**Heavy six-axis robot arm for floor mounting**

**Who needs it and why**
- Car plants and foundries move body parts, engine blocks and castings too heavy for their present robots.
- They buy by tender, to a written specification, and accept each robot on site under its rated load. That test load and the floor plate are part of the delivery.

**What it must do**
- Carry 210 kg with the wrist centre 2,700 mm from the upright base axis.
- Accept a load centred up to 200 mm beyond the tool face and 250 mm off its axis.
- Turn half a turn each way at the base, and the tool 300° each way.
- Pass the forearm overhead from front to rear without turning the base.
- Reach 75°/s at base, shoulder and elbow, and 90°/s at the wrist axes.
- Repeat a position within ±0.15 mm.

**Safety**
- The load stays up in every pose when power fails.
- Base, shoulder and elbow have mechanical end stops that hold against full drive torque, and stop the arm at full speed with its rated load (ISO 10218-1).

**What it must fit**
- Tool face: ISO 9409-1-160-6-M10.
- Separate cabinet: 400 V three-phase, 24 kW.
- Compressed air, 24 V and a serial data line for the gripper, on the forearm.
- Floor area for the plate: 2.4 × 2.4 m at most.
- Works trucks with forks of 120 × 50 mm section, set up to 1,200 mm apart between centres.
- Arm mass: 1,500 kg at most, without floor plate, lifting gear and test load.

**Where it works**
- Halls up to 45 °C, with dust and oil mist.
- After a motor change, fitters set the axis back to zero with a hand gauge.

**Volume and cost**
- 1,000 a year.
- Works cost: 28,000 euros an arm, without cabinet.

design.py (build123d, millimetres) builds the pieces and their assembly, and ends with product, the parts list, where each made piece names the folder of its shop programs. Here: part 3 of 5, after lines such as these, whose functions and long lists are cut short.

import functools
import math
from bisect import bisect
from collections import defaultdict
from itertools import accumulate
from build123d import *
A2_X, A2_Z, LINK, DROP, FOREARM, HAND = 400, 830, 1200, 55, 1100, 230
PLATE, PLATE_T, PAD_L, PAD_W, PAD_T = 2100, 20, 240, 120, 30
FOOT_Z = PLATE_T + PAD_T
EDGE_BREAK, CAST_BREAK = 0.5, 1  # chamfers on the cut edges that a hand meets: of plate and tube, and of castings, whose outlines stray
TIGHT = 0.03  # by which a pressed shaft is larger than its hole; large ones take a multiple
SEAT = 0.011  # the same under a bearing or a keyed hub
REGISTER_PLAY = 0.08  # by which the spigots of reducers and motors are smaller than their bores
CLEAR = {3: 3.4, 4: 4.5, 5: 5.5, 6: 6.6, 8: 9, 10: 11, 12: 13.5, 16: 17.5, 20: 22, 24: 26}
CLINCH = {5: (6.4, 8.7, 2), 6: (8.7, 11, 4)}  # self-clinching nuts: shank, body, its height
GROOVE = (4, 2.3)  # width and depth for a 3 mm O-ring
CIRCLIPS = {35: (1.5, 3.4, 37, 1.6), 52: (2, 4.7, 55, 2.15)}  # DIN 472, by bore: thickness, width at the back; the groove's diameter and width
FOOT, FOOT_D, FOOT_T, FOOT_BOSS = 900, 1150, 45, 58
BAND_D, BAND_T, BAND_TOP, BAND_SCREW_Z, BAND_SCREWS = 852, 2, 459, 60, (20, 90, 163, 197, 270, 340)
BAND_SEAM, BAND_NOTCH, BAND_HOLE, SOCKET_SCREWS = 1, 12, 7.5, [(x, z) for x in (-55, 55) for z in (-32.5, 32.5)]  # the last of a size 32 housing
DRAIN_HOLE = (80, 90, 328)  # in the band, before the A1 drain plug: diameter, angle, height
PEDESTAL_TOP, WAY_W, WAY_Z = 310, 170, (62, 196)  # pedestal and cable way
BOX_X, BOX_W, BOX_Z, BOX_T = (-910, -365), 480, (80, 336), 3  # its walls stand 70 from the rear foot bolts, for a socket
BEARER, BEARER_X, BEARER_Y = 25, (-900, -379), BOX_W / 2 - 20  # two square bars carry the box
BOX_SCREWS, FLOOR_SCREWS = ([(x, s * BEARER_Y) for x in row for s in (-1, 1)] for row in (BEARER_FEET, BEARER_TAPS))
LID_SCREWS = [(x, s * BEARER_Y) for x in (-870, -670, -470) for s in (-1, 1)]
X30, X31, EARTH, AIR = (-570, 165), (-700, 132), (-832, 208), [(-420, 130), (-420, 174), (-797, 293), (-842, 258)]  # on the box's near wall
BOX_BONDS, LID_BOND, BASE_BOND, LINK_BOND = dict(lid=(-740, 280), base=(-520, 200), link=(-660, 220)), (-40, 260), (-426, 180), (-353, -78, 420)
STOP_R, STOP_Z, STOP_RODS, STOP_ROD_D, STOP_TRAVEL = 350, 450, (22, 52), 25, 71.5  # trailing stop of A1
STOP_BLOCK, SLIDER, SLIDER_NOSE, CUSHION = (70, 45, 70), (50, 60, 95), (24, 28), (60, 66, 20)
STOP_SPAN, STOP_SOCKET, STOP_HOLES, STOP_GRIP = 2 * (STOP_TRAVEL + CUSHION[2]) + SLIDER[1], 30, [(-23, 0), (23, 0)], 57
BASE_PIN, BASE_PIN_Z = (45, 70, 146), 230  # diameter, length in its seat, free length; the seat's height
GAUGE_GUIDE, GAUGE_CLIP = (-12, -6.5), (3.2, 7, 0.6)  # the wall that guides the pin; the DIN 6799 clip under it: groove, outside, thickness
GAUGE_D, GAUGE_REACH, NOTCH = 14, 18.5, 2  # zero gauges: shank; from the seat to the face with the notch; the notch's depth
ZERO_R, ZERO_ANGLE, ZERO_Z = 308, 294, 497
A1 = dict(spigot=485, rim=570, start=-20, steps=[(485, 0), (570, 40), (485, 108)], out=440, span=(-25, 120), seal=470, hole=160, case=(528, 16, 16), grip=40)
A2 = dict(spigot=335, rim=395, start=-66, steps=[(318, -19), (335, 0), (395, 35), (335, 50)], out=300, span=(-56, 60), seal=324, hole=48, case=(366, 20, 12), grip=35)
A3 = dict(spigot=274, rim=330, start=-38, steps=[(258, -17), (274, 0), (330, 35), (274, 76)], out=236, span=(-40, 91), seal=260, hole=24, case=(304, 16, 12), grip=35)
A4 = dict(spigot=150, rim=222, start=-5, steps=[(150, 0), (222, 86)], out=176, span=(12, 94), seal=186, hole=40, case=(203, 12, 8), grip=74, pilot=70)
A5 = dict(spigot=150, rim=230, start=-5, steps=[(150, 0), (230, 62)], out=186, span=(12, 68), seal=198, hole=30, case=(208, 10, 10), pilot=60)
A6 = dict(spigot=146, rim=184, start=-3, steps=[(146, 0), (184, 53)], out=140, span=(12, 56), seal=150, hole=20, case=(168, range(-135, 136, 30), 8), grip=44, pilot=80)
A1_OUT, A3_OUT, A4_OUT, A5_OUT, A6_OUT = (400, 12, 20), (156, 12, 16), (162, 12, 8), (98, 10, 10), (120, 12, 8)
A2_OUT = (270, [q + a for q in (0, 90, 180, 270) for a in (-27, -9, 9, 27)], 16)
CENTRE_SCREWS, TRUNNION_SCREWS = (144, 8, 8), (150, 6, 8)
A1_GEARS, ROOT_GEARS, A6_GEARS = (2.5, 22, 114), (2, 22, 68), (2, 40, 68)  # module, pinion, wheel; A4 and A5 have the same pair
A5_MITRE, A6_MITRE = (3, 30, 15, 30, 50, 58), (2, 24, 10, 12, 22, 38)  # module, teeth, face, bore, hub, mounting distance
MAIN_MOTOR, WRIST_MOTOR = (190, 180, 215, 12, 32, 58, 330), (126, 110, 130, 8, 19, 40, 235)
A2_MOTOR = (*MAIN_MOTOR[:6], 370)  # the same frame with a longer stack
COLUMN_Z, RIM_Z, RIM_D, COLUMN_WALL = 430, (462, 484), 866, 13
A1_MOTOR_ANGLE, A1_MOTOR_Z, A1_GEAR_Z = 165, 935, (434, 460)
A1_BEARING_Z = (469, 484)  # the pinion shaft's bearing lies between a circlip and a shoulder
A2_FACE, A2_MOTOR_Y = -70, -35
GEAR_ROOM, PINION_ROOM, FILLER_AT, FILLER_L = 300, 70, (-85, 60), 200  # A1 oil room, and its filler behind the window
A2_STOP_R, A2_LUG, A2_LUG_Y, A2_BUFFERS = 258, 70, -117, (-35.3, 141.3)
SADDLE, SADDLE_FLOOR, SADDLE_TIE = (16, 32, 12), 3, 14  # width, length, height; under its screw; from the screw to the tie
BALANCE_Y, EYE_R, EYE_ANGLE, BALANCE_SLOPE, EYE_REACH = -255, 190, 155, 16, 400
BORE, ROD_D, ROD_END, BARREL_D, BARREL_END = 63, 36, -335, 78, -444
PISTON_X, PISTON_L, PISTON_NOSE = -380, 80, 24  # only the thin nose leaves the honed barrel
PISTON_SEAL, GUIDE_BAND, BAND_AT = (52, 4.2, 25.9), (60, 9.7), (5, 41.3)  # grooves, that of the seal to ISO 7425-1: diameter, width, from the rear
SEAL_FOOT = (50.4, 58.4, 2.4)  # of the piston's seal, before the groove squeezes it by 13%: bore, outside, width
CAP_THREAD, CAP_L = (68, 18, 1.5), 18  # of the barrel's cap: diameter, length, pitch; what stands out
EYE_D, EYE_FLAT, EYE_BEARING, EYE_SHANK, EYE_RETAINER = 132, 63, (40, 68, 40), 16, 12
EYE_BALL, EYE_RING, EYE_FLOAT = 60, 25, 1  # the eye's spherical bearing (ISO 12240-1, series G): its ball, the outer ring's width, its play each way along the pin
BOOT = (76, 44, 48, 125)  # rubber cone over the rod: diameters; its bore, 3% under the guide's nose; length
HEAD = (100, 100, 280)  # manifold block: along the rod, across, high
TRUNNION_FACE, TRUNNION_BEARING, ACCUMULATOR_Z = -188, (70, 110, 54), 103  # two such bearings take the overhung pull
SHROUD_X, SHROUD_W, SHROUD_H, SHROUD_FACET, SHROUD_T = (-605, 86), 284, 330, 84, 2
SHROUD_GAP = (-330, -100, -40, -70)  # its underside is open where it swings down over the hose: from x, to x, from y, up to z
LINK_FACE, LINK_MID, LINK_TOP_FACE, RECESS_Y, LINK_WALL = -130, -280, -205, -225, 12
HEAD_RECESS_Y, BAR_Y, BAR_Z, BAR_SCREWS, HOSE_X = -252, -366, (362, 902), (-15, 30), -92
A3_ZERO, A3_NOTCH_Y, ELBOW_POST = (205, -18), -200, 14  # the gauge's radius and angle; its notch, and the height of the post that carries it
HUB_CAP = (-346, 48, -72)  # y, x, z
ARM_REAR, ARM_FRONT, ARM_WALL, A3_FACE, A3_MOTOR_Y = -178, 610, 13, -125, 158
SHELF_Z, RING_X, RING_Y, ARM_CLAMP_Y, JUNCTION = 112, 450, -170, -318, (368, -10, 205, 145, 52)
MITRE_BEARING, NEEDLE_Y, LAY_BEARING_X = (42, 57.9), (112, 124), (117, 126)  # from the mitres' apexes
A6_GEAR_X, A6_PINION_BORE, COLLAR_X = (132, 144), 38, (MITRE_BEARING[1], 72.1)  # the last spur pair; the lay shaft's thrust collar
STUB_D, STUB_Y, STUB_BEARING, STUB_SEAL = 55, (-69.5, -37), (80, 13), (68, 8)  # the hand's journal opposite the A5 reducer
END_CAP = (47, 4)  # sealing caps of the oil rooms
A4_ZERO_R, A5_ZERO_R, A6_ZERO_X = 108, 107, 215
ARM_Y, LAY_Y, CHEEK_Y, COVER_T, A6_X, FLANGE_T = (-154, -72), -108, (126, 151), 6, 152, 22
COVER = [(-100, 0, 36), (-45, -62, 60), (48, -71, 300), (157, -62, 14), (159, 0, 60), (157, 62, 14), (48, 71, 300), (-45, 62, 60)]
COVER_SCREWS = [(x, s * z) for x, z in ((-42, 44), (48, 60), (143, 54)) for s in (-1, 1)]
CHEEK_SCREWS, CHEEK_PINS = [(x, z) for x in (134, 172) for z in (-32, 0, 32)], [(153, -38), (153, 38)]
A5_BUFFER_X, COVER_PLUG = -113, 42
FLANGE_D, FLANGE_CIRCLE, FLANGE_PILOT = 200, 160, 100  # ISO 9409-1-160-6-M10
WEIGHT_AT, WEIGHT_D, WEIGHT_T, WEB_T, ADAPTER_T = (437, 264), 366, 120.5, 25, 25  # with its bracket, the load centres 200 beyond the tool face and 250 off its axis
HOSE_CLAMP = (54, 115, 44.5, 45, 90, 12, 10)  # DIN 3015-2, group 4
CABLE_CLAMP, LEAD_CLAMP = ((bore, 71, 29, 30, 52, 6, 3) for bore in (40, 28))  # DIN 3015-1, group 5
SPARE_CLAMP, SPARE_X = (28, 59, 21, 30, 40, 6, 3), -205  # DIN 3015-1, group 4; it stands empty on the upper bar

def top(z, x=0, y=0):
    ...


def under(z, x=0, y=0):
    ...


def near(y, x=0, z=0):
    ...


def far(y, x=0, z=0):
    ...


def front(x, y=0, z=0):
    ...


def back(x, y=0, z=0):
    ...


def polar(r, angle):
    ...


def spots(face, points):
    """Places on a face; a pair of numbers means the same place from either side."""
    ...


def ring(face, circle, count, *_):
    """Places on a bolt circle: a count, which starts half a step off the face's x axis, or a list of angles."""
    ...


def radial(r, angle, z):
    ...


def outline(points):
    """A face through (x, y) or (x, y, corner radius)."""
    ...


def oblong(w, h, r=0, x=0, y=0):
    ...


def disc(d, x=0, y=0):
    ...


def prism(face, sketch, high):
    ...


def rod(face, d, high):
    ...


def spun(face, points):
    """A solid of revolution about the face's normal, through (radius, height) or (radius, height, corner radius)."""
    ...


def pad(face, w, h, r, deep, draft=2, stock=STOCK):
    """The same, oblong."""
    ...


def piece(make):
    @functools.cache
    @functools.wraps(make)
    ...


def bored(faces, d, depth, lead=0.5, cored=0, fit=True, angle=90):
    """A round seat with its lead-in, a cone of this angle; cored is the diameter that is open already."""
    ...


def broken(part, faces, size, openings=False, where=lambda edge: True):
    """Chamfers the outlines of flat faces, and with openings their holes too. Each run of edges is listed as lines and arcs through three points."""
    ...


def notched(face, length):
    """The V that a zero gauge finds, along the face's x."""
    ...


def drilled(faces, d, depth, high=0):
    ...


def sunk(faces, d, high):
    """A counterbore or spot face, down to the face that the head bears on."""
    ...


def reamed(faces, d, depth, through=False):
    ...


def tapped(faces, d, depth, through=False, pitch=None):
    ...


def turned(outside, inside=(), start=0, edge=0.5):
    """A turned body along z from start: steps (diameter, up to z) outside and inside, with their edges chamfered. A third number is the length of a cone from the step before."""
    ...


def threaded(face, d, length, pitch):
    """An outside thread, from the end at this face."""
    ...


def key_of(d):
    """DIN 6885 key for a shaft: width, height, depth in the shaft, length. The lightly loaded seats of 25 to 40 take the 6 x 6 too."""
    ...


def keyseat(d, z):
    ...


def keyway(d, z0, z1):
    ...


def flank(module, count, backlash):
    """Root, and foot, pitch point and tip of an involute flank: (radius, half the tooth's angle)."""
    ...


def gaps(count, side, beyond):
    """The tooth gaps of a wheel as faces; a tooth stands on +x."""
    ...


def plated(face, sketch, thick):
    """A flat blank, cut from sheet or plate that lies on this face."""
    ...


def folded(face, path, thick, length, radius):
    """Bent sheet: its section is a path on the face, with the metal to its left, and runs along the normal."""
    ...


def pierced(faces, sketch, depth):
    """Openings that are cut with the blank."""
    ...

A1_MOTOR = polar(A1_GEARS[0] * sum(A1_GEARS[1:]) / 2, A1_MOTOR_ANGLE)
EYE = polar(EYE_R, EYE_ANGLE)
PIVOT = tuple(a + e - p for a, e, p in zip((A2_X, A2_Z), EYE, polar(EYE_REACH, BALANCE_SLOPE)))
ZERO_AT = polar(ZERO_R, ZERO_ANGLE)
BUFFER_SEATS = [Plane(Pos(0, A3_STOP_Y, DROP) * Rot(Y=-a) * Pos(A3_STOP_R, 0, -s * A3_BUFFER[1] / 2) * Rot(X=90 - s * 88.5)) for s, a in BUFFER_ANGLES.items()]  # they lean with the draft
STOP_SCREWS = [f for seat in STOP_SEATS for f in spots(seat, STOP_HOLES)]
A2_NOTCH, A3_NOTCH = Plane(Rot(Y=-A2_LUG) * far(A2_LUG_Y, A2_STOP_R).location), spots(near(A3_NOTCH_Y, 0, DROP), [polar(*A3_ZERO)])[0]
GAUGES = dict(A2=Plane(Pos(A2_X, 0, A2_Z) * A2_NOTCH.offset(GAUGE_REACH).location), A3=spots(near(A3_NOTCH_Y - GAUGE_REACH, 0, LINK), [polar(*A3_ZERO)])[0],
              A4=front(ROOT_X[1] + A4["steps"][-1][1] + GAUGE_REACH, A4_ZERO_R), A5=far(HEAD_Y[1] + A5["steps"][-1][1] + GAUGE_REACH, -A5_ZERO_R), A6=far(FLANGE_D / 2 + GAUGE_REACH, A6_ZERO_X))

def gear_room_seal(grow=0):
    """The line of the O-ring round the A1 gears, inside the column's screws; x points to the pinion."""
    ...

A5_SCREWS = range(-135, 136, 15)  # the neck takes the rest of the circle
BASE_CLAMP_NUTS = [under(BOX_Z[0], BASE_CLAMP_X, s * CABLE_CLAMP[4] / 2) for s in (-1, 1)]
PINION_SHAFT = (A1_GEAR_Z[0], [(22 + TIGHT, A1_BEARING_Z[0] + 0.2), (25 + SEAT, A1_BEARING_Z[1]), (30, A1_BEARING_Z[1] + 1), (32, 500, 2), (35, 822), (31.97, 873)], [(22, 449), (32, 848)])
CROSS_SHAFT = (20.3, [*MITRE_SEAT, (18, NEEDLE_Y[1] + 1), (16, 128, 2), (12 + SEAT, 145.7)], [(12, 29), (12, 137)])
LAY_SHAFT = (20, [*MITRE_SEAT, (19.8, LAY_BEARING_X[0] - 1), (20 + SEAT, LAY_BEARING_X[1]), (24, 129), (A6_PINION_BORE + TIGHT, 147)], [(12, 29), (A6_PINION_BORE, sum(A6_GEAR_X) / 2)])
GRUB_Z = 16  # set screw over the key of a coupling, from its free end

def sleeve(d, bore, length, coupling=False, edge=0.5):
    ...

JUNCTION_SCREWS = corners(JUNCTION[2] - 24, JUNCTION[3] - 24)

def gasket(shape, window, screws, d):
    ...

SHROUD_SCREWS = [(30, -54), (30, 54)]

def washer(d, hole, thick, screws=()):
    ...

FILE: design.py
@piece
def make_trunnion_retainer():
    return washer(82, CLEAR[16], 8)


@piece
def make_trunnion_cover():
    return washer(174, 100, 8, TRUNNION_SCREWS)


@piece
def make_shroud_spacer():
    return sleeve(25, 11, (SHROUD_W - HEAD[1]) / 2 - SHROUD_T, edge=0)


@piece
def make_shroud_stay():
    return sleeve(25, 11, BARREL_END - CAP_L - SHROUD_X[0], edge=0)


@piece
def make_shroud():
    w, h, c = SHROUD_W / 2, SHROUD_H / 2, SHROUD_FACET
    rear, nose, edge, _ = SHROUD_GAP
    with BuildPart() as shroud:
        folded(front(SHROUD_X[0]), [(w - c - 14, h), (c - w, h), (-w, h - c), (-w, c - h), (c - w, -h), (w - c - 14, -h)], SHROUD_T, SHROUD_X[1] - SHROUD_X[0], 3)
        pierced(spots(near(-w), SHROUD_SCREWS), disc(CLEAR[10]), SHROUD_T)
        pierced(top(SHROUD_T - h), outline([(rear, edge, 8), (nose, edge, 8), (nose, w), (rear, w)]), SHROUD_T)
        broken(shroud, front(SHROUD_X[1]), EDGE_BREAK)
    return shroud.part


@piece
def make_shroud_back():
    w, h, c = SHROUD_W / 2, SHROUD_H / 2, SHROUD_FACET
    rear, nose, _, edge = SHROUD_GAP
    with BuildPart() as shroud:
        folded(front(SHROUD_X[0]), [(w - c - 14, -h), (w - c, -h), (w, c - h), (w, h - c), (w - c, h), (w - c - 14, h)], SHROUD_T, nose - SHROUD_X[0], 3)
        pierced(near(0), outline([(rear, -h), (nose, -h), (nose, edge), (rear, edge, 8)]), w)
    return shroud.part


@piece
def make_shroud_end():
    w, h, c = SHROUD_W / 2, SHROUD_H / 2, SHROUD_FACET
    half = [(w - c, -h, 5), (w, c - h, 5), (w, h - c, 5), (w - c, h, 5)]
    with BuildPart() as end:
        plated(top(0), outline(half + [(-u, -v, r) for u, v, r in half]), SHROUD_T)
        pierced(top(SHROUD_T), disc(CLEAR[10]), SHROUD_T)
        broken(end, top(SHROUD_T), EDGE_BREAK)
    return end.part

# ---- Wrist covers, flange and the test weight's bracket
@piece
def make_fork_cheek():
    thick, seat = CHEEK_Y[1] - CHEEK_Y[0], GAUGES["A5"].origin.Y - CHEEK_Y[0]
    ear = [(-85, 17, 10), (-A5_ZERO_R - 17, 17, 14), (-A5_ZERO_R - 17, -17, 14), (-85, -17, 10)]
    with BuildPart() as cheek:
        plated(top(0), outline([*ear, *COVER[1:3], (157, -62, 30), (188, -46, 14), (188, 46, 14), (157, 62, 30), *COVER[6:]]), thick)
        broken(cheek, [top(thick), under(0)], EDGE_BREAK)
        bored(under(0), A5["pilot"], 5)
        drilled(ring(under(0), *A5_OUT), CLEAR[10], thick)
        drilled(spots(under(0), CHEEK_SCREWS), CLEAR[12], thick)
        reamed(spots(under(0), CHEEK_PINS), 10, thick, through=True)
        sunk(ring(top(thick - 11), *A5_OUT), 18, 11)
        sunk(spots(top(thick - 13), CHEEK_SCREWS), 20, 13)
        tapped(spots(top(thick), COVER_SCREWS), 6, 12)
        sunk(top(thick - 6, COVER_PLUG), 20, 6)
        sunk(top(seat, -A5_ZERO_R), 24, thick - seat)
        reamed(under(0, -A5_ZERO_R), GAUGE_D, seat, through=True)
    return cheek.part


@piece
def make_wrist_cover():
    with BuildPart() as cover:
        plated(top(0), outline(COVER), COVER_T)
        pierced(spots(top(COVER_T), COVER_SCREWS), disc(CLEAR[6]), COVER_T)
        tapped(top(COVER_T, COVER_PLUG), 12, COVER_T, through=True, pitch=1.5)
    return cover.part


@piece
def make_wrist_gasket():
    return gasket(outline(COVER), oblong(180, 64, 10, 56), COVER_SCREWS, 6)


FLANGE_HOLES = range(0, 360, 60)


@piece
def make_tool_flange():
    with BuildPart() as flange:
        turned([(FLANGE_D, FLANGE_T)], [(A6["pilot"], 5), (40, FLANGE_T - 8), (FLANGE_PILOT, FLANGE_T)], edge=1)
        drilled(ring(top(FLANGE_T), *A6_OUT), CLEAR[8], FLANGE_T)
        sunk(ring(top(FLANGE_T - 9), *A6_OUT), 14, 9)
        tapped(ring(top(FLANGE_T), FLANGE_CIRCLE, FLANGE_HOLES), 10, FLANGE_T, through=True)
        reamed(top(FLANGE_T, 0, FLANGE_CIRCLE / 2), 10, 12)
        notched(radial(FLANGE_D / 2, 0, FLANGE_T / 2), FLANGE_T + 6)
    return flange.part


@piece
def make_load_adapter():
    with BuildPart() as adapter:
        turned([(FLANGE_PILOT - 0.04, 0), (FLANGE_D, ADAPTER_T)], [(50, ADAPTER_T)], -6, 1)
        drilled(ring(under(0), FLANGE_CIRCLE, FLANGE_HOLES), CLEAR[10], ADAPTER_T)
        reamed(under(0, 0, FLANGE_CIRCLE / 2), 10.1, 14)
    return adapter.part


@piece
def make_load_foot():
    return washer(190, 20, 15, (FLANGE_CIRCLE, FLANGE_HOLES, 10))


@piece
def make_load_web():
    root = HAND + ADAPTER_T + 15
    with BuildPart() as web:
        with BuildSketch(mode=Mode.PRIVATE) as shape:
            add([outline([(root, -48), (400, -48, 70), (486, 30, 100), (502, 130), (385, 130), (352, 70, 30), (root, 60)]), disc(WEIGHT_D - 16, *WEIGHT_AT)])
        plated(top(-WEB_T / 2), shape.sketch.face(), WEB_T)
        broken(web, [top(WEB_T / 2), under(-WEB_T / 2)], EDGE_BREAK)
        tapped(top(WEB_T / 2, *WEIGHT_AT), 20, WEB_T, through=True)
        reamed(top(WEB_T / 2, WEIGHT_AT[0] + 120, WEIGHT_AT[1]), 20, WEB_T, through=True)
    return web.part


@piece
def make_load_rib():
    with BuildPart() as rib:
        plated(top(-4), outline([(0, 0), (135, 0), (135, 10, 3), (0, 52)]), 8)
    return rib.part


# ---- Bought units. Reducers and motors are built to the maker's own outer sizes, and are drawn without their insides
REDUCERS = dict(A1=A1, A2=A2, A3=A3, A4=A4, A5=A5, A6=A6)
CASE_NOTCH = dict(A4=A4_ZERO_R, A5=-A5_ZERO_R)
PLUG_ANGLES = dict(A1=(90, 270), A2=(36, 324), A3=(90, 180), A4=(90, 270), A5=(90, 270))


def plug_seats(axis):
    return [radial(REDUCERS[axis]["rim"] / 2 - 4, a, 40 if axis == "A5" else 18) for a in PLUG_ANGLES.get(axis, ())]


@piece
def make_reducer_case(axis):
    r = REDUCERS[axis]
    room, end = r["out"] + 0.2, r["steps"][-1][1]
    wall = [(120, 1), (r["hole"] + 0.2, r["span"][0] - 1)] if "pilot" in r else [(r["hole"] + 0.2, r["span"][0] - 1)] if axis == "A2" else [(r["seal"], r["start"] + 8)] * (axis == "A1")
    with BuildPart() as case:
        turned([(d - REGISTER_PLAY * (z == 0), z) for d, z in r["steps"]], [*wall, (room, 16), (room - 8, 24), (room, end - 8), (r["seal"], end)], r["start"])
        add(spun(top(0), [(r["spigot"] / 2 + u, z) for u, z in ((1.5, 0), (5.5, 0), (5.5, 2.3), (1.5, 2.3))]), mode=Mode.SUBTRACT)
        if "grip" in r:
            drilled(ring(under(0), *r["case"]), CLEAR[r["case"][2]], r["grip"])
            sunk(ring(top(r["grip"]), *r["case"]), 1.5 * r["case"][2] + 1.5, 20)
        else:
            tapped(ring(under(0), r["case"][0], A5_SCREWS), 10, 18)
        if axis in CASE_NOTCH:
            notched(top(end, CASE_NOTCH[axis]), 10)
        if plug_seats(axis):
            sunk(plug_seats(axis), 19, 5)
            tapped(plug_seats(axis), 12, 11, pitch=1.5)
    return case.part


FACE_SEALED = ("A2", "A3", "A4")  # their oil reaches the output's face


@piece
def make_reducer_output(axis):
    r = REDUCERS[axis]
    start, face = r["span"]
    nose = [(r["out"], face), (r["pilot"] - REGISTER_PLAY, face + 4)] if "pilot" in r else [(r["out"], r["steps"][-1][1]), (r["out"] - REGISTER_PLAY, face)]
    hole, end = r["hole"] + 0.2, nose[-1][1]
    capped = [(hole, end - END_CAP[1] - 1), (END_CAP[0], end)]
    inside = dict(A1=[(140, start + 12), (130, start + 16), (hole, end)], A4=[(hole, end - 9), (42, end)], A5=capped, A6=capped).get(axis, [(hole, end)])  # seats for seals and caps
    with BuildPart() as output:
        turned([(r["out"], 15.9), (r["out"] - 8, 24.1), *nose], inside, start)
        if axis == "A1":
            drilled(ring(top(face), A1_OUT[0], range(0, 360, 30)), CLEAR[20], face - start)
        else:
            screws = dict(A2=A2_OUT, A3=A3_OUT, A4=A4_OUT, A5=A5_OUT, A6=A6_OUT)[axis]
            tapped(ring(top(face), *screws), screws[2], 2 * screws[2])
            if axis in FACE_SEALED:
                add(spun(top(face), [(59.5, 0), (63.5, 0), (63.5, -2.3), (59.5, -2.3)]), mode=Mode.SUBTRACT)
    return output.part


INPUT_KEYS = dict(A4=(40, -52), A5=(30, -10), A6=(20, -12))


@piece
def make_reducer_input(axis):
    with BuildPart() as gear:
        if axis == "A1":
            turned([(160, 124), (122, 130)], [(116, 130)], 60)
            tapped(ring(top(124), *CENTRE_SCREWS), 8, 16)
        elif axis == "A2":
            turned([(48, 87)], [(0, 30), (32, 87)], -60)
            keyway(32, 30, 87)
            tapped(near(-24, 0, 76), 6, 9, True)
        elif axis == "A3":
            turned([(48, -214), (24, 80)], [(32, -222), (0, 80)], -275)
            keyway(32, -275, -222)
            tapped(near(-24, 0, -260), 6, 9, True)
        else:
            start, end = dict(A4=(-62, 80), A5=(-20, 60), A6=(-21, 50))[axis]
            d = REDUCERS[axis]["hole"] + TIGHT * (1.5 if axis == "A4" else 1)
            turned([(d, 0), (36, 0.8), (d, end)] if axis == "A5" else [(d, end)], [(28 if axis == "A4" else 0, end)], start)
            keyseat(*INPUT_KEYS[axis])
    return gear.part


def sockets(motor):
    """Mouths and thread sizes of a motor's angled sockets: power, resolver."""
    side, length = motor[0] / 2 + 20, motor[6]
    if motor == WRIST_MOTOR:
        return [(under(length - 75, side, y), 23) for y in (20, -20)]
    power = (far(30, side + 8, length - 102), 40) if motor == A2_MOTOR else (far(30, side, length - 102), 23)
    return [power, (far(30, side, length - 52), 23)]


def rotor_steps(motor):
    """Shaft, magnets, brake disc and resolver rotor."""
    square, d, length = motor[0], motor[4], motor[6]
    return [(d + SEAT, 45), (round(0.56 * square), length - 125), (d, length - 100), (round(0.62 * square), length - 92), (d, length - 45), (d + 12, length - 20)]


@piece
def make_motor_stator(motor):
    square, pilot, circle, screw, d, _, length = motor
    cut = lambda w, c: outline([(s * u, s * v, 4) for s in (1, -1) for u, v in ((w / 2 - c, -w / 2), (w / 2, c - w / 2), (w / 2, w / 2 - c), (w / 2 - c, w / 2))])
    with BuildPart() as stator:
        extrude(cut(square, square // 12), 14)
        extrude(top(14) * cut(square - 8, round(0.32 * square)), length - 46)
        for z, high in ((14, 30), (length - 125, 93)):
            extrude(top(z) * cut(square, round(0.36 * square)), high)
        add([rod(top(0), pilot - REGISTER_PLAY, -4), spun(top(length - 32), [(0, 0), (0.44 * square, 0), (0.4 * square, 32, 8), (0, 32)])])
        for mouth, size in sockets(motor):
            elbow = mouth.offset(-30).origin
            add([rod(mouth, size + 4, -size - 17), prism(front(square / 2 - 2, elbow.Y, elbow.Z), oblong(size + 5, size + 5, 5), 30)])
        drilled(ring(under(0), circle, 4), CLEAR[screw], 14)
        steps = [(0, -4), *rotor_steps(motor)]
        add([rod(top(a[1] - 0.5), b[0] + (0.2 if b[0] == d else 1.4), b[1] - a[1] + 1) for a, b in zip(steps, steps[1:])], mode=Mode.SUBTRACT)
    return stator.part


@piece
def make_motor_rotor(motor):
    d, reach = motor[4:6]
    with BuildPart() as rotor:
        turned(rotor_steps(motor), start=-reach)
        add(radial(d / 2 - key_of(d)[2], 0, -reach / 2 - 5) * make_key(d).solid())
    return rotor.part


@piece
def make_mitre_gear(sizes):
    """Straight teeth, which run at 5.4 m/s at most; the apex is the origin."""
    module, count, face, bore, hub, mounting = sizes
    pitch, lean = module * count / 2, math.sqrt(0.5)
    cone = pitch / lean
    toe = 1 - face / cone
    heel = lambda rise: (pitch + rise * lean, pitch - rise * lean)
    side = [(heel(r - cone)[0] / heel(r - cone)[1] * pitch, half / lean) for r, half in flank(module, count / lean, 0.12)]
    tip, root = heel(module), heel(-2 * module)
    with BuildPart() as gear:
        dish = mounting - (20 if module > 2 else 18)
        add(spun(top(0), [(bore / 2, dish), (root[0] * toe - 2, dish), (tip[0] * toe, tip[1] * toe), tip, root, (hub / 2, root[1]), (hub / 2, mounting), (bore / 2, mounting)]))
        ends = [top(pitch * f) * gaps(count, [(r * f, a) for r, a in side], (side[3][0] + 1) * f)[0] for f in (toe - 0.12, 1.12)]
        gap = Solid.make_loft([e.outer_wire() for e in ends], True)
        add([gap.rotate(Axis.Z, 360 * k / count) for k in range(count)], mode=Mode.SUBTRACT)
        keyway(bore, 0, mounting)
    return gear.part


@piece
def make_inner_ring(bore, d, wide):
    return sleeve(bore + 0.32 * (d - bore), bore, wide, edge=0)


@piece
def make_outer_ring(bore, d, wide):
    return sleeve(d, bore + 0.32 * (d - bore) + 0.5, wide, edge=0.3)


@piece
def make_eye_ball():
    bore, _, wide = EYE_BEARING
    with BuildPart() as ball:
        Sphere(EYE_BALL / 2)
        Box(EYE_BALL + 2, EYE_BALL + 2, wide, mode=Mode.INTERSECT)
        Cylinder(bore / 2, wide, mode=Mode.SUBTRACT)
    return ball.part


@piece
def make_eye_ring():
    with BuildPart() as race:
        Cylinder(EYE_BEARING[1] / 2, EYE_RING)
        Sphere(EYE_BALL / 2 + 0.03, mode=Mode.SUBTRACT)
    return race.part


@piece
def make_circlip(bore):
    """As it lies in its groove."""
    thick, wide, d, _ = CIRCLIPS[bore]
    eyes = [polar(bore / 2 - 2.4, s * 24) for s in (-1, 1)]
    with BuildPart() as clip:
        with BuildSketch():
            add(disc(d))
            add([disc(d - 1.6 * wide, 0.2 * wide), outline([(0, 0), polar(d, -20), polar(d, 20)])], mode=Mode.SUBTRACT)
            add([disc(5.4, *at) for at in eyes])
            add([disc(2.5, *at) for at in eyes], mode=Mode.SUBTRACT)
        extrude(amount=thick)
    return clip.part


@piece
def make_seal(bore, d, wide):
    a, b = bore / 2, d / 2
    with BuildPart() as seal:
        add(spun(top(0), [(b, 0), (b, wide), (a + 1, wide), (a, 2), (a + 1, 1), (a + 2, wide - 1.5), (b - 1.2, wide - 1.5), (b - 1.2, 0)]))
    return seal.part


@piece
def make_o_ring(bore, cord):
    with BuildPart() as seal:
        Torus((bore + cord) / 2, cord / 2)
    return seal.part


@piece
def make_gear_room_ring():
    """An O-ring, as it lies in its groove."""
    path = gear_room_seal()
    with BuildPart() as seal:
        add(Solid.sweep(Plane(path @ 0, (0, 0, 1), path % 0) * disc(3), path))
    return seal.part


@piece
def make_piston_seal():
    """A sliding ring on an elastic foot, which presses it against the barrel."""
    (bore, outside, foot), wide = SEAL_FOOT, PISTON_SEAL[1]
    with BuildPart() as seal:
        a, b = (wide - foot) / 2, (wide + foot) / 2
        add(spun(top(0), [(bore / 2, a), (outside / 2, a), (outside / 2, 0), (BORE / 2, 0), (BORE / 2, wide), (outside / 2, wide), (outside / 2, b), (bore / 2, b)]))
    return seal.part


@piece
def make_rod_boot():
    wide, narrow, bore, length = BOOT
    with BuildPart() as boot:
        add(spun(top(0), [(bore / 2, 0), (wide / 2, 0), (wide / 2, 45), (narrow / 2, length), (narrow / 2 - 3, length), (wide / 2 - 3, 45), (wide / 2 - 3, 13), (bore / 2, 13)]))
    return boot.part


@piece
def make_blanking_cap(d):
    with BuildPart() as cap:
        turned([(d, 0), (d + 8, 3)], [(d - 6, 0), (0, 3)], -9, 0.8)
    return cap.part


@piece
def make_locating_pin(flats=0):
    """Its head is f7; with flats it is a diamond pin, which leaves the pitch free."""
    with BuildPart() as pin:
        turned([(20 + TIGHT, PAD_T), (19.97, PAD_T + 18), (16, PAD_T + 25, 6.9)])
        if flats:
            add([Rot(Z=a) * prism(top(PAD_T), outline([(flats / 2, -10), (6, 0), (flats / 2, 10), (12, 10), (12, -10)]), 30) for a in (0, 180)], mode=Mode.SUBTRACT)
    return pin.part


@piece
def make_key(d):
    w, h, _, length = key_of(d)
    with BuildPart() as key:
        extrude(oblong(length, w, w / 2), h)
    return key.part


def hexagon(flats):
    return outline([polar(flats / math.sqrt(3), a) for a in range(0, 360, 60)])


@piece
def make_screw(d, length):
    head, socket = {3: (5.5, 2.5), 5: (8.5, 4), 6: (10, 5), 8: (13, 6), 10: (16, 8), 12: (18, 10), 16: (24, 14), 20: (30, 17)}[d]
    with BuildPart() as screw:
        add(spun(top(0), [(0, -length), (d / 2 - 0.5, -length), (d / 2, 0.5 - length), (d / 2, 0), (head / 2, 0), (head / 2, 0.9 * d), (head / 2 - 0.09 * d, d), (0, d)]))
        pierced(top(d), hexagon(socket), 0.55 * d)
    return screw.part


@piece
def make_button_screw(d, length):
    with BuildPart() as screw:
        add(spun(top(0), [(0, -length), (d / 2, -length), (d / 2, 0), (0.875 * d, 0), (0.875 * d, 0.08 * d), (0.7 * d, 0.4 * d, d / 2), (0.36 * d, 0.55 * d), (0, 0.55 * d)]))
        pierced(top(0.55 * d), hexagon(d / 2 + 1), d / 3)
    return screw.part


@piece
def make_foot_bolt():
    with BuildPart() as bolt:
        extrude(hexagon(36), 15)
        extrude(disc(24), -90)
    return bolt.part


@piece
def make_foot_washer():
    return sleeve(44, 25, 4, edge=0)


@piece
def make_nut(d, flats, high, pitch=None):
    with BuildPart() as nut:
        extrude(hexagon(flats), high)
        tapped(top(high), d, high, True, pitch)
    return nut.part


@piece
def make_clinch_nut(d):
    shank, wide, high = CLINCH[d]
    with BuildPart() as nut:
        turned([(shank, 0), (wide, high)], start=-0.9, edge=0)
        tapped(top(high), d, high + 0.9, True)
    return nut.part


@piece
def make_plain_ring(d, bore, wide):
    """A washer, a piston's ring, a drawn cup with its needles or a buffer's sleeve."""
    return sleeve(d, bore, wide, edge=0)


@piece
def make_pin(d, length):
    with BuildPart() as pin:
        turned([(d, length)], edge=min(d, length) / 10)
    return pin.part


@piece
def make_stud(d, length):
    with BuildPart() as stud:
        turned([(d, 0)], start=-length)
    return stud.part


@piece
def make_test_weight():
    with BuildPart() as weight:
        add(spun(top(0), [(0, 0), (WEIGHT_D / 2, 0, 3), (WEIGHT_D / 2, WEIGHT_T, 4), (0, WEIGHT_T)]))
        drilled(under(0), CLEAR[20], WEIGHT_T)
        sunk(top(WEIGHT_T - 30), 44, 30)
        drilled(under(0, 120), 20.2, 20)
    return weight.part


@piece
def make_screwed_unit(thread, pitch, reach, steps):
    """A round unit with a threaded stud: plug, buffer, valve, gauge."""
    with BuildPart() as unit:
        turned([(thread, 0), *steps], start=-reach, edge=1)
        threaded(under(-reach), thread, reach, pitch)
    return unit.part


@piece
def make_screw_plug():
    with BuildPart() as plug:
        turned([(12, 0), (17, 3)], start=-9)
        threaded(under(-9), 12, 9, 1.5)
        pierced(top(3), hexagon(6), 6)
    return plug.part


@piece
def make_bursting_disc():
    with BuildPart() as plug:
        turned([(12, 0), (17, 14)], start=-10)
        extrude(top(3) * hexagon(19), 11)
        threaded(under(-10), 12, 10, 1.5)
        drilled([under(-10), top(14)], 6, 11.8)
    return plug.part


@piece
def make_taper_plug():
    with BuildPart() as plug:
        turned([(10, 0)], start=-8)
        threaded(under(-8), 10, 8, 1)
        pierced(top(0), hexagon(5), 4)
    return plug.part


@piece
def make_accumulator():
    with BuildPart() as vessel:
        add(spun(top(0), [(0, -13), (9, -13), (9, 0), (16, 0), (16, 16), (56, 16, 39), (56, 190, 44), (11, 190), (11, 206), (0, 206)]))
        threaded(under(-13), 18, 13, 1.5)
    return vessel.part


@piece
def make_gauge_cap():
    with BuildPart() as cap:
        turned([(19, 9)])
        tapped(under(0), 16, 6, True, 1)
    return cap.part


@piece
def make_bulkhead(thread, flats, bore, high):
    """A fitting through a wall: cable gland, round socket or air coupling."""
    with BuildPart() as fitting:
        turned([(thread, 0), (flats - 2, high)], start=-12)
        extrude(hexagon(flats), 7)
        threaded(under(-12), thread, 12, 1.5)
        drilled(top(high), bore, high + 12)
    return fitting.part


@piece
def make_motor_socket():
    with BuildPart() as socket:
        extrude(oblong(124, 90, 6), 5)
        add([pad(top(62), 88, 76, 8, 57, 2, 0), prism(top(0), oblong(82, 70, 4), -18)])
        add([prism(top(22, 0, s * 42), oblong(60, 7, 2), 22) for s in (-1, 1)])  # locking levers
        drilled(spots(top(5), SOCKET_SCREWS), CLEAR[5], 5)
    return socket.part


@piece
def make_valve_box():
    _, _, length, high, deep = JUNCTION
    with BuildPart() as box:
        extrude(oblong(length, high, 10), deep)
        fillet(box.edges().group_by(Axis.Z)[-1], 4)
        add([rod(front(length / 2, y, z), 12, 12) for y, z in ((0, 28), (-25, 28), (-47, 16), (-47, 36))])  # M12 sockets, in and out, and the gripper's two air outlets
        drilled(spots(top(10), JUNCTION_SCREWS), CLEAR[5], 10)
        sunk(spots(top(10), JUNCTION_SCREWS), 10, deep)
    return box.part


@piece
def make_clamp_half(sizes):
    bore, length, high, wide, spacing, screw, _ = sizes
    with BuildPart() as half:
        extrude(oblong(length, wide, 5), high)
        drilled(near(-wide / 2), bore, wide)
        drilled([under(0, s * spacing / 2) for s in (-1, 1)], CLEAR[screw], high)
    return half.part


@piece
def make_clamp_plate(sizes):
    _, length, _, wide, spacing, screw, thick = sizes
    with BuildPart() as plate:
        extrude(oblong(length, wide, 5), thick)
        drilled([under(0, s * spacing / 2) for s in (-1, 1)], CLEAR[screw], thick)
    return plate.part


@piece
def make_tie_saddle():
    wide, length, high = SADDLE
    with BuildPart() as saddle:
        extrude(oblong(wide, length, 3, 0, SADDLE_TIE / 2), high)
        drilled(under(0), CLEAR[6], high)
        sunk(top(SADDLE_FLOOR), 12, high - SADDLE_FLOOR)
        pierced(front(wide / 2, SADDLE_TIE, high / 2), oblong(9, 3), wide)
    return saddle.part


# ---- Assembly: where each copy sits, what it moves with, and the order in which it is fitted
ON_FOOT = Pos(0, 0, FOOT_Z)
ON_LINK = ON_FOOT * Pos(A2_X, 0, A2_Z)
ON_ARM = ON_LINK * Pos(0, 0, LINK - DROP)
ON_WRIST = ON_ARM * Pos(FOREARM, 0, 0)
ON_BALANCE = ON_FOOT * Pos(PIVOT[0], BALANCE_Y, PIVOT[1]) * Rot(Y=-BALANCE_SLOPE)
BEARINGS = {"6000": (10, 26, 8), "6002": (15, 32, 9), "6005": (25, 47, 12), "6205": (25, 52, 15), "6904": (20, 37, 9), "6911": (STUB_D, *STUB_BEARING),
            "3201": (12, 32, 15.9), "3202": (15, 35, 15.9), "3906": (30, 47, 13), "NNF5014": TRUNNION_BEARING}
PLACES, BODIES, JOINS, STEPS = defaultdict(list), defaultdict(list, base=[]), [], [[]]


def put(frame, face, turn=0):
    """The place of a copy that stands on this face, turned about its normal."""
    return [put(frame, f, turn) for f in face] if isinstance(face, list) else frame * face.location * Rot(Z=turn)


def point(place, x=0, y=0, z=0):
    return [round(v, 3) for v in (place * Pos(x, y, z)).position]


def way(place, x=0, y=0, z=1):
    return [round(v, 6) for v in (place * Pos(x, y, z)).position - place.position]


def copy(name, body, place):
    PLACES[name].append(place)
    BODIES[body].append(f"{name}-{len(PLACES[name])}")
    return BODIES[body][-1]


def step(copies, source, travel):
    STEPS[-1].append({"put": copies, "from": list(source), "travel": travel})


def fit(name, body, places, side=1, travel=100, path=None, **joins):
    """Fits copies one by one. side: 1 or -1 along the copy's own z, or a direction; joins: kind = the other copy."""
    for place in places if isinstance(places, list) else [places]:
        one = copy(name, body, place)
        if path:
            STEPS[-1].append({"put": [one], "path": path})
        else:
            step([one], way(place, z=side) if side in (1, -1) else side, travel)
        JOINS.extend([one, other, kind] for kind, other in joins.items())
    return one


def screws(d, length, body, places, kind="Screw"):
    """Cap screws are of grade 12.9. All screws and set screws, and the piston rod's threads, go in with medium thread lock."""
    places = places if isinstance(places, list) else [places]
    step([copy(f"{kind} M{d}x{length}", body, p) for p in places], way(places[0]), length + 5)


def bearing(size, place, side, inner, outer, travel=60):
    """inner, outer: the bodies of its rings."""
    rings = [copy(f"Bearing {size} {which}", body, place) for which, body in (("inner", inner), ("outer", outer))]
    step(rings, way(place, z=side), travel)
    return rings


def seated(rings, spindle, housing):
    # Outer rings that stand still are a push fit against a shoulder
    JOINS.extend([[rings[0], spindle, "press"], [rings[1], housing, "press"]])


def key(seat, body, place, spindle, path=None):
    d, z = seat
    w, h, sunk_in, length = key_of(d)
    fit(f"Key {w}x{h}x{length}", body, put(place, radial(d / 2 - sunk_in, 0, z)), travel=10, path=path, press=spindle)  # tapped into a P9 seat, drawn size on size


def begin():
    STEPS.append([])


def bring(name, source, travel):
    """Ends a group that was built aside, and fits it."""
    steps = STEPS.pop()
    STEPS[-1].append({"group": name, "steps": steps})
    step([f"@{name}"], source, travel)


def gauge(body, place, holder):
    begin()
    fit("Gauge cartridge", body, place, press=holder)
    fit("Gauge spring", body, place * Pos(Z=GAUGE_GUIDE[1]), travel=40)
    fit("Gauge pin", body, place, travel=40)  # it slides only under the zeroing gauge, and has no joint
    fit("Gauge clip", body, put(place, under(GAUGE_GUIDE[0])), travel=15)  # it goes on from the side while the pin is pushed out
    fit("Gauge cap", body, place * Pos(Z=8), travel=15)
    bring(f"gauge {len(PLACES['Gauge cap'])}", way(place), 60)


def buffer(body, places, holder, pin, sleeve):
    for place in places:
        fit(sleeve, body, place, travel=50, press=fit(pin, body, place, press=holder))


def meshed(phase, count, mate, toward):
    """The angle of a tooth of the gear with mate teeth that lies in this direction from one with count teeth, whose tooth stands at phase."""
    return toward + 180 + 180 / mate + (toward - phase) * count / mate


def end_screw(body, place):
    fit("End washer", body, place)
    screws(4, 10, body, place * Pos(Z=1.2), "Button screw")


def reducer(axis, place, case, output, driver, turn=0):
    """A reducer with its seals and plugs; case, output and driver are bodies."""
    r = REDUCERS[axis]
    parts = [copy(f"{axis} reducer case", case, place), copy(f"{axis} reducer output", output, place)]
    if driver:
        parts.append(copy(f"{axis} reducer input", driver, place * Rot(Z=turn)))
    step(parts, way(place), 200)
    fit(f"{axis} output seal", case, place * Pos(Z=r["steps"][-1][1] - 8), press=parts[0])
    fit(f"O-ring {r['spigot'] + 4}x3", case, place * Pos(Z=1.15), -1, 300)
    if axis in FACE_SEALED:
        fit("O-ring 120x3", output, place * Pos(Z=r["span"][1] - 1.15))
    for seat in plug_seats(axis):
        fit("Screw plug", case, put(place, seat), travel=20)
    return parts


def input_gear(axis, place, output, turn, gear, seat):
    """Presses a gear onto a wrist reducer's input, whose far end stands on an anvil in the output's bore. Only then is that bore capped."""
    driver, spindle = f"{axis} input", f"{axis} reducer input-1"
    key(INPUT_KEYS[axis], driver, place * Rot(Z=turn), spindle)
    fit(gear, driver, seat * Rot(Z=turn), -1, press=spindle)
    fit("Sealing cap", output, place * Pos(Z=REDUCERS[axis]["span"][1] - 1), press=f"{axis} reducer output-1")


MOTORS = {}


def motor(axis, sizes, place, body, turn=0, coupling=None, gear=None):
    """turn: of the rotor in its stator. Its shaft carries a coupling (name, distance from the flange) or the reducer's input gear (place, height of the set screw)."""
    kind = {MAIN_MOTOR: "Main", A2_MOTOR: "Shoulder", WRIST_MOTOR: "Wrist"}[sizes]
    parts = [copy(f"{kind} motor", body, place), copy(f"{kind} motor rotor", f"{axis} motor", place * Rot(Z=turn))]
    MOTORS[axis] = dict(parts=parts, place=place, mouths=[(put(place, mouth), size) for mouth, size in sockets(sizes)])
    begin()
    step(parts, way(place), 260)
    if coupling:
        fit(coupling[0], f"{axis} motor", place * Rot(Z=turn) * Pos(Z=-coupling[1]), -1, press=parts[1])  # warmed and slid on
    else:
        fit(f"{axis} reducer input", f"{axis} motor", gear[0], way(place, z=-1))
        fit("Set screw M6x8", f"{axis} motor", put(gear[0], near(-24, 0, gear[1])), travel=120)
    bring(f"{axis} drive", way(place), 400)
    screws(sizes[3], 30 if sizes == WRIST_MOTOR else 35, body, put(place, ring(top(14), sizes[2], 4)))


EARTHS = {}


def earth_stud(tag, body, place, sheet=0):
    """A stud in a casting, or through a sheet of this thickness. Its one ring terminal lies between two nuts, and points along x."""
    fit("Earth stud", body, place * Pos(Z=22), travel=50)
    if sheet:
        fit("Nut M8", body, put(place, under(-sheet)), travel=25)
    nut = fit("Nut M8", body, place, travel=25)
    fit("Nut M8", body, place * Pos(Z=7.8), travel=25)
    EARTHS[tag] = {"on": nut, "by": "ring M8", "at": point(place, z=6.8), "out": way(place, 1, 0, 0), "row": way(place)}


CLAMPS, OPEN_CLAMPS = {}, []
CLAMP_PLATES = {HOSE_CLAMP: "Hose clamp plate", CABLE_CLAMP: "Cable clamp plate", LEAD_CLAMP: "Cable clamp plate", SPARE_CLAMP: "Spare clamp plate"}


def clamp(tag, name, sizes, body, place, length, nuts=0):
    """The lower half of a split clamp on a face, with the cable along the face's y; nuts: the thickness of the sheet that they lie behind."""
    OPEN_CLAMPS.append((tag, name, sizes, body, place, length, nuts))
    fit(name, body, place * Pos(Z=sizes[2]) * Rot(Y=180), -1, 50)


def shut_clamp(tag, name, sizes, body, place, length, nuts):
    middle, d = place * Pos(Z=sizes[2]), sizes[5]
    holes = [Pos(s * sizes[4] / 2, 0) for s in (-1, 1)]
    upper = fit(name, body, middle, 1, 40)
    fit(CLAMP_PLATES[sizes], body, middle * Pos(Z=sizes[2]), travel=20)
    screws(d, length, body, [middle * h * Pos(Z=sizes[2] + sizes[6]) for h in holes])
    if nuts:
        fit(f"Nut M{d}", body, [put(place * h, under(-nuts)) for h in holes], travel=25)
    CLAMPS[tag] = {"by": upper, "at": point(middle), "along": way(middle, 0, 1, 0), "after": upper}


A1_PHASE = A1_MOTOR_ANGLE - 90  # a tooth gap looks to the centre gear, and the coupling's set screw to the window
X, Y, Z = (1, 0, 0), (0, 1, 0), (0, 0, 1)
BEHIND, NEAR, BELOW = (-1, 0, 0), (0, -1, 0), (0, 0, -1)


def build_base():
    at = functools.partial(put, ON_FOOT)
    base = fit("Base frame", "base", ON_FOOT)
    fit("Base stop pin", "base", at(top(BASE_PIN_Z, STOP_R)), press=base)
    fit("Notch post", "base", at(top(PEDESTAL_TOP, *ZERO_AT), ZERO_ANGLE), press=base)
    begin()
    case, output, _ = reducer("A1", at(top(PEDESTAL_TOP)), "base", "column", "A1 input", A1_MOTOR_ANGLE)
    fit("A1 output seal", "base", at(under(PEDESTAL_TOP + A1["start"] + 8)), press=case)
    fit("Shaft seal 110x140x12", "column", at(under(PEDESTAL_TOP + A1["span"][0] + 12)), press=output)  # on the cable tube, which turns with it
    gear = at(top(A1_GEAR_Z[0]), A1_MOTOR_ANGLE)
    fit("A1 centre gear", "A1 input", gear)
    screws(8, 30, "A1 input", put(gear, ring(top(17), *CENTRE_SCREWS)))
    bring("A1 gear unit", Z, 250)
    screws(16, 65, "base", at(ring(top(PEDESTAL_TOP + A1["grip"]), *A1["case"])))
    band = fit("Base band", "base", at(top(FOOT_T)), travel=450)
    fit("Band cap", "base", at(radial(BAND_D / 2 + BAND_T, *DRAIN_HOLE[1:])), press=band)
    for a in BAND_SCREWS:
        screws(6, 12, "base", at(radial(BAND_D / 2 + BAND_T, a, BAND_SCREW_Z)), "Button screw")


def build_connector_box():
    at = functools.partial(put, ON_FOOT)
    begin()
    wall, inside = near(-BOX_W / 2), far(BOX_T - BOX_W / 2)
    box = fit("Connector box", "base", ON_FOOT)
    fit("Clinch nut M5", "base", at(spots(far(BOX_T - BOX_W / 2, *X30), SOCKET_SCREWS)), press=box)
    fit("Clinch nut M6", "base", at(spots(under(BOX_Z[1] - BOX_T), LID_SCREWS)), press=box)
    fit("Motor socket", "base", at(spots(wall, [X30])))
    screws(5, 12, "base", at(spots(near(-BOX_W / 2 - 5, *X30), SOCKET_SCREWS)))
    fit("Data socket", "base", at(spots(wall, [X31])))
    fit("Lock nut M25", "base", at(spots(inside, [X31])))
    fit("Air coupling", "base", at(spots(wall, AIR)))  # the two at the front are spare
    fit("Lock nut M20", "base", at(spots(inside, AIR)))
    earth_stud("earth", "base", at(spots(inside, [EARTH])[0]), BOX_T)
    for tag, spot in BOX_BONDS.items():
        earth_stud(f"to {tag}", "base", at(near(BOX_W / 2 - BOX_T, *spot), -90), BOX_T)
    fit("Clinch nut M6", "base", at(BASE_CLAMP_NUTS), press=box)
    fit("Box bearer", "base", at([top(BOX_Z[0] + BOX_T, 0, s * BEARER_Y) for s in (-1, 1)]), BEHIND, 530)
    screws(8, 20, "base", at(spots(under(BOX_Z[0]), FLOOR_SCREWS)))
    bring("connector box", BEHIND, 300)
    fit("Screw M10x45", "base", at(spots(top(BOX_Z[0] + BOX_T + BEARER), BOX_SCREWS)), travel=310)
    earth_stud("base earth", "base", at(top(BOX_Z[0], *BASE_BOND), 200))

def build_column():
    at = functools.partial(put, ON_FOOT)
    floor = A1_GEAR_Z[1] + 4
    begin()
    column = fit("Column", "column", ON_FOOT)
    fit("Cable tube", "column", at(top(280)), -1, 240, press=column)
    fit("Filler pipe", "column", at(top(floor, *FILLER_AT)), path=[[0, 0, 201], [0, 250, 0]], press=column)
    fit("Screw plug", "column", at(top(floor + FILLER_L, *FILLER_AT)), path=[[0, 0, 60], [0, 250, 0]])
    fit("Shaft seal 32x42x7", "column", at(top(A1_BEARING_Z[1] + 2.5, *A1_MOTOR)), -1, press=column)
    rings = bearing("6205", at(top(A1_BEARING_Z[0], *A1_MOTOR)), -1, "A1 motor", "column")
    fit("Circlip 52", "column", at(under(A1_BEARING_Z[0], *A1_MOTOR)), travel=60)
    axle = at(top(0, *A1_MOTOR), A1_PHASE)
    begin()
    spindle = fit("A1 pinion shaft", "A1 motor", axle)
    key(PINION_SHAFT[2][1], "A1 motor", axle, spindle)
    bring("pinion shaft", Z, 640)
    JOINS.append([rings[0], spindle, "press"])
    key(PINION_SHAFT[2][0], "A1 motor", axle, spindle)
    fit("A1 pinion", "A1 motor", axle * Pos(Z=A1_GEAR_Z[0]), -1, press=spindle)
    begin()
    stop = at(top(STOP_Z, -STOP_R))
    middle, end = -sum(STOP_RODS) / 2, (STOP_SPAN + STOP_BLOCK[1]) / 2
    block = fit("Stop block", "column", stop * Pos(Y=-end))
    fit("Stop rod", "column", put(stop, [far(-STOP_SPAN / 2 - STOP_SOCKET, 0, -z) for z in STOP_RODS]))
    fit("Stop cushion", "column", put(stop, far(-STOP_SPAN / 2, 0, middle)), Y, 300, glue=block)
    fit("Stop slider", "trailing stop", stop, Y, 200)
    cushion = fit("Stop cushion", "column", put(stop, near(STOP_SPAN / 2, 0, middle)), Y)
    fit("Stop block", "column", stop * Pos(Y=end) * Rot(Z=180), Y, glue=cushion)
    bring("trailing stop", BELOW, 200)
    screws(12, 75, "column", at([f.offset(STOP_GRIP) for f in STOP_SCREWS]))
    fit("Gear room O-ring", "column", at(top(COLUMN_Z + GROOVE[1] / 2), A1_MOTOR_ANGLE), -1, 200)
    bring("column", Z, 260)
    screws(20, 180, "column", at(ring(under(PEDESTAL_TOP + A1["span"][0]), A1_OUT[0], range(0, 360, 30))))
    gauge("column", at(top(ZERO_Z + 17, *ZERO_AT)), column)
    buffer("column", at(ring(near(-108, A2_X, A2_Z), 2 * A2_STOP_R, A2_BUFFERS)), column, "Shoulder stop pin", "Shoulder buffer")
    gauge("column", at(GAUGES["A2"]), column)


def build_link():
    at = functools.partial(put, ON_LINK)
    begin()
    link = fit("Link arm", "link arm", ON_LINK)
    fit("Eye pin", "link arm", at(near(RECESS_Y, *EYE)), travel=200, press=link)
    gauge("link arm", at(GAUGES["A3"]), link)
    fit("Hub cap", "link arm", at(near(*HUB_CAP)), press=link)
    earth_stud("link earth", "link arm", at(near(*LINK_BOND), 90))
    begin()
    reducer("A2", at(far(LINK_FACE)), "link arm", "column", None)
    bring("A2 gear unit", Y, 120)
    screws(12, 55, "link arm", at(ring(far(LINK_FACE + A2["grip"]), *A2["case"])))
    bring("link arm", NEAR, 450)
    screws(16, 60, "column", at(ring(far(A2_MOTOR_Y), *A2_OUT)))
    fit("Shaft seal 48x72x8", "column", at(far(A2_FACE + 4)), travel=250, press="Column-1")
    motor("A2", A2_MOTOR, at(far(A2_MOTOR_Y), 90), "column", -90, gear=(at(far(LINK_FACE)), 76))


def build_counterbalance():
    at = functools.partial(put, ON_BALANCE)
    seat = put(ON_FOOT, far(TRUNNION_FACE, *PIVOT))
    pivots = [bearing("NNF5014", seat * Pos(Z=z), -1, "cylinder", "column", 150) for z in (TRUNNION_BEARING[2], 0)]
    fit("Trunnion cover", "column", seat * Pos(Z=-8), -1)
    screws(8, 20, "column", put(seat, ring(under(-8), *TRUNNION_SCREWS)), "Button screw")
    begin()
    head = fit("Cylinder head", "cylinder", ON_BALANCE)
    trunnion = fit("Trunnion", "cylinder", at(far(HEAD[1] / 2)), weld=head)
    fit("Cylinder barrel", "cylinder", at(front(BARREL_END)), -1, weld=head)
    begin()
    guide = fit("Rod guide", "cylinder", at(front(-10)), press=head)
    fit("O-ring 45x3", "cylinder", at(front(2)))
    bring("rod guide", way(ON_BALANCE, -1, 0, 0), 500)
    fit("Rod seal", "cylinder", at(front(-15)), -1, 450, press=guide)
    fit("Rod wiper", "cylinder", at(back(64)), -1, press=guide)
    begin()
    fit("Piston rod", "rod", at(front(0)))
    fit("Piston", "rod", at(front(PISTON_X)), -1)
    fit("Piston seal", "rod", at(front(PISTON_X + PISTON_SEAL[2])), -1)
    STEPS[-1].append({"put": [copy("Guide band", "rod", at(front(PISTON_X + z + 0.1))) for z in BAND_AT], "in_place": "wound"})  # strips, cut from the roll
    bring("piston", way(ON_BALANCE, -1, 0, 0), 820)
    fit("Barrel cap", "cylinder", at(front(BARREL_END)), -1)
    fit("Rod boot", "cylinder", at(front(HEAD[0] / 2)), travel=330, press=guide)
    eye = fit("Rod eye", "rod", at(near(0, EYE_REACH)), way(ON_BALANCE, 1, 0, 0))
    wide = EYE_BEARING[2] + 2 * EYE_FLOAT
    JOINS.append([bearing("GE40", at(near(0, EYE_REACH)), 1, "link arm", "rod")[1], eye, "press"])
    fit("Accumulator", "cylinder", at([back(-HEAD[0] / 2, 0, s * ACCUMULATOR_Z) for s in (-1, 1)]))
    fit("Screw plug", "cylinder", at(top(HEAD[2] / 2, -22)))
    fit("Bursting disc", "cylinder", at(under(-HEAD[2] / 2, -22)))  # it blows downward, into the shroud
    fit("Pressure gauge", "cylinder", at(front(HEAD[0] / 2, 0, ACCUMULATOR_Z)))
    fit("Filling valve", "cylinder", at(front(HEAD[0] / 2, 0, -ACCUMULATOR_Z)))
    bring("counterbalance", NEAR, 300)
    for pivot in pivots:
        seated(pivot, trunnion, "Column-1")
    fit("Trunnion retainer", "cylinder", seat * Pos(Z=2 * TRUNNION_BEARING[2]), path=[[0, 52, 0], [110, 0, 0], [0, 250, 0]])
    fit("Screw M16x30", "cylinder", seat * Pos(Z=2 * TRUNNION_BEARING[2] + 8), path=[[0, 44, 0], [110, 0, 0], [0, 250, 0]])
    fit("Eye retainer", "link arm", at(near(-wide / 2, EYE_REACH)))
    screws(20, 110, "link arm", at(near(-wide / 2 - EYE_RETAINER, EYE_REACH)))
    begin()
    shroud = fit("Shroud", "cylinder", ON_BALANCE)
    fit("Shroud spacer", "cylinder", at(spots(near(-HEAD[1] / 2), SHROUD_SCREWS)), Y, 250, weld=shroud)
    fit("Shroud back", "cylinder", ON_BALANCE, Y, weld=shroud)
    end = fit("Shroud end", "cylinder", at(back(SHROUD_X[0])), weld=shroud)
    fit("Shroud stay", "cylinder", at(front(SHROUD_X[0])), travel=700, weld=end)
    bring("shroud", way(ON_BALANCE, -1, 0, 0), 600)
    screws(10, 110, "cylinder", at(spots(near(-SHROUD_W / 2), SHROUD_SCREWS)))
    screws(10, 160, "cylinder", at(back(SHROUD_X[0] - SHROUD_T)))
    fit("Shaft guard", "column", put(ON_FOOT, top(498, *A1_MOTOR), A1_PHASE), travel=580, glue="Column-1")  # with retaining compound; its play is not drawn
    motor("A1", MAIN_MOTOR, put(ON_FOOT, top(A1_MOTOR_Z, *A1_MOTOR)), "column", A1_PHASE, ("A1 coupling", 108))
    fit("Set screw M6x8", "A1 motor", put(PLACES["A1 coupling"][0], front(27, 0, GRUB_Z)), travel=420)


def build_forearm():
    at = functools.partial(put, ON_ARM)
    seat = near(A3_FACE, 0, DROP)
    begin()
    arm = fit("Forearm", "forearm", ON_ARM)
    fit("Elbow buffer", "forearm", at(BUFFER_SEATS), travel=30)
    fit("Elbow notch post", "forearm", at(A3_NOTCH.offset(-ELBOW_POST), A3_ZERO[1]), press=arm)
    fit("Shaft seal 24x40x7", "forearm", at(far(-80, 0, DROP)), -1, press=arm)
    begin()
    reducer("A3", at(seat), "forearm", "link arm", None)
    bring("A3 gear unit", NEAR, 360)
    screws(12, 60, "forearm", at(ring(seat.offset(A3["grip"]), *A3["case"])))
    bring("forearm", Y, 200)
    screws(16, 60, "link arm", at(ring(near(HEAD_RECESS_Y, 0, DROP), *A3_OUT)))
    motor("A3", MAIN_MOTOR, at(far(A3_MOTOR_Y, 0, DROP)), "forearm", gear=(at(seat), -260))


def ring_screws(d, length, body, faces):
    """Screws round the wrist's neck: they come from the side, then along the axis."""
    for f in faces:
        fit(f"Screw M{d}x{length}", body, put(ON_WRIST, f), path=[[length + 2, 0, 0], [0, 2 * f.origin.Y, 2 * f.origin.Z]])


def build_tilting_body():
    at = functools.partial(put, ON_WRIST)
    lay, cross = at(front(0, LAY_Y), 180), at(near(0), 180 / A6_MITRE[1])
    begin()
    tilting = fit("Tilting body", "hand", ON_WRIST)
    pinion = fit("A6 pinion", "A6 lay shaft", lay * Pos(Z=A6_GEAR_X[0]), NEAR)
    begin()
    spindle = fit("Lay shaft", "A6 lay shaft", lay, press=pinion)
    seated(bearing("6904", lay * Pos(Z=LAY_BEARING_X[0]), -1, "A6 lay shaft", "hand", 120), spindle, tilting)
    fit("Thrust collar", "hand", lay * Pos(Z=COLLAR_X[0]), -1)
    seated(bearing("3202", lay * Pos(Z=MITRE_BEARING[0]), -1, "A6 lay shaft", "hand"), spindle, tilting)
    fit("A6 gear spacer", "A6 lay shaft", lay * Pos(Z=A6_MITRE[5]), -1)
    for seat in LAY_SHAFT[2]:
        key(seat, "A6 lay shaft", lay, spindle)
    bring("lay shaft", X, 160)
    fit("Set screw M6x8", "hand", at(near(LAY_Y - 24.25, sum(COLLAR_X) / 2)), travel=60)
    fit("A6 mitre gear", "A6 lay shaft", lay, path=[[-22, 0, 0], [0, -100, 0]], press=spindle)
    begin()
    tube = fit("Cross shaft sleeve", "hand", cross, press=tilting)
    fit("Needle bearing 18", "hand", cross * Pos(Z=NEEDLE_Y[0]), press=tube)
    fit("Shaft seal 18x28x7", "hand", cross * Pos(Z=MITRE_BEARING[1] + 0.6), -1, press=tube)
    bring("cross shaft sleeve", Y, 100)
    begin()
    spindle = fit("Cross shaft", "A6 cross shaft", cross)
    seated(bearing("3202", cross * Pos(Z=MITRE_BEARING[0]), -1, "A6 cross shaft", "hand"), spindle, tilting)
    fit("A6 gear spacer", "A6 cross shaft", cross * Pos(Z=A6_MITRE[5]), -1)
    for seat in CROSS_SHAFT[2]:
        key(seat, "A6 cross shaft", cross, spindle)
    bring("cross shaft", Y, 130)
    fit("Circlip 35", "hand", at(far(-MITRE_BEARING[0])), travel=40)
    JOINS.append([bearing("6911", at(far(STUB_Y[0])), 1, "hand", "wrist")[0], tilting, "press"])
    fit("A6 mitre gear", "A6 cross shaft", cross, -1, press=spindle)
    fit("A6 mitre gear", "A6 cross shaft", cross * Pos(Z=-LAY_Y), press=spindle)
    for end in (under(CROSS_SHAFT[0] - 0.3), top(A6_MITRE[5] - LAY_Y)):
        end_screw("A6 cross shaft", put(cross, end))
    fit("Sealing cap", "hand", lay * Pos(Z=148), press=tilting)
    begin()
    seat, phase = at(front(A6_X)), 180 / A6_GEARS[2]
    reducer("A6", seat, "hand", "flange", "A6 input", phase)
    input_gear("A6", seat, "flange", phase, "A6 wheel", at(front(A6_GEAR_X[0])))
    bring("A6 gear unit", X, 100)
    screws(8, 55, "hand", put(seat, ring(top(A6["grip"]), *A6["case"])))
    gauge("hand", at(GAUGES["A6"]), tilting)
    bring("tilting body", NEAR, 260)
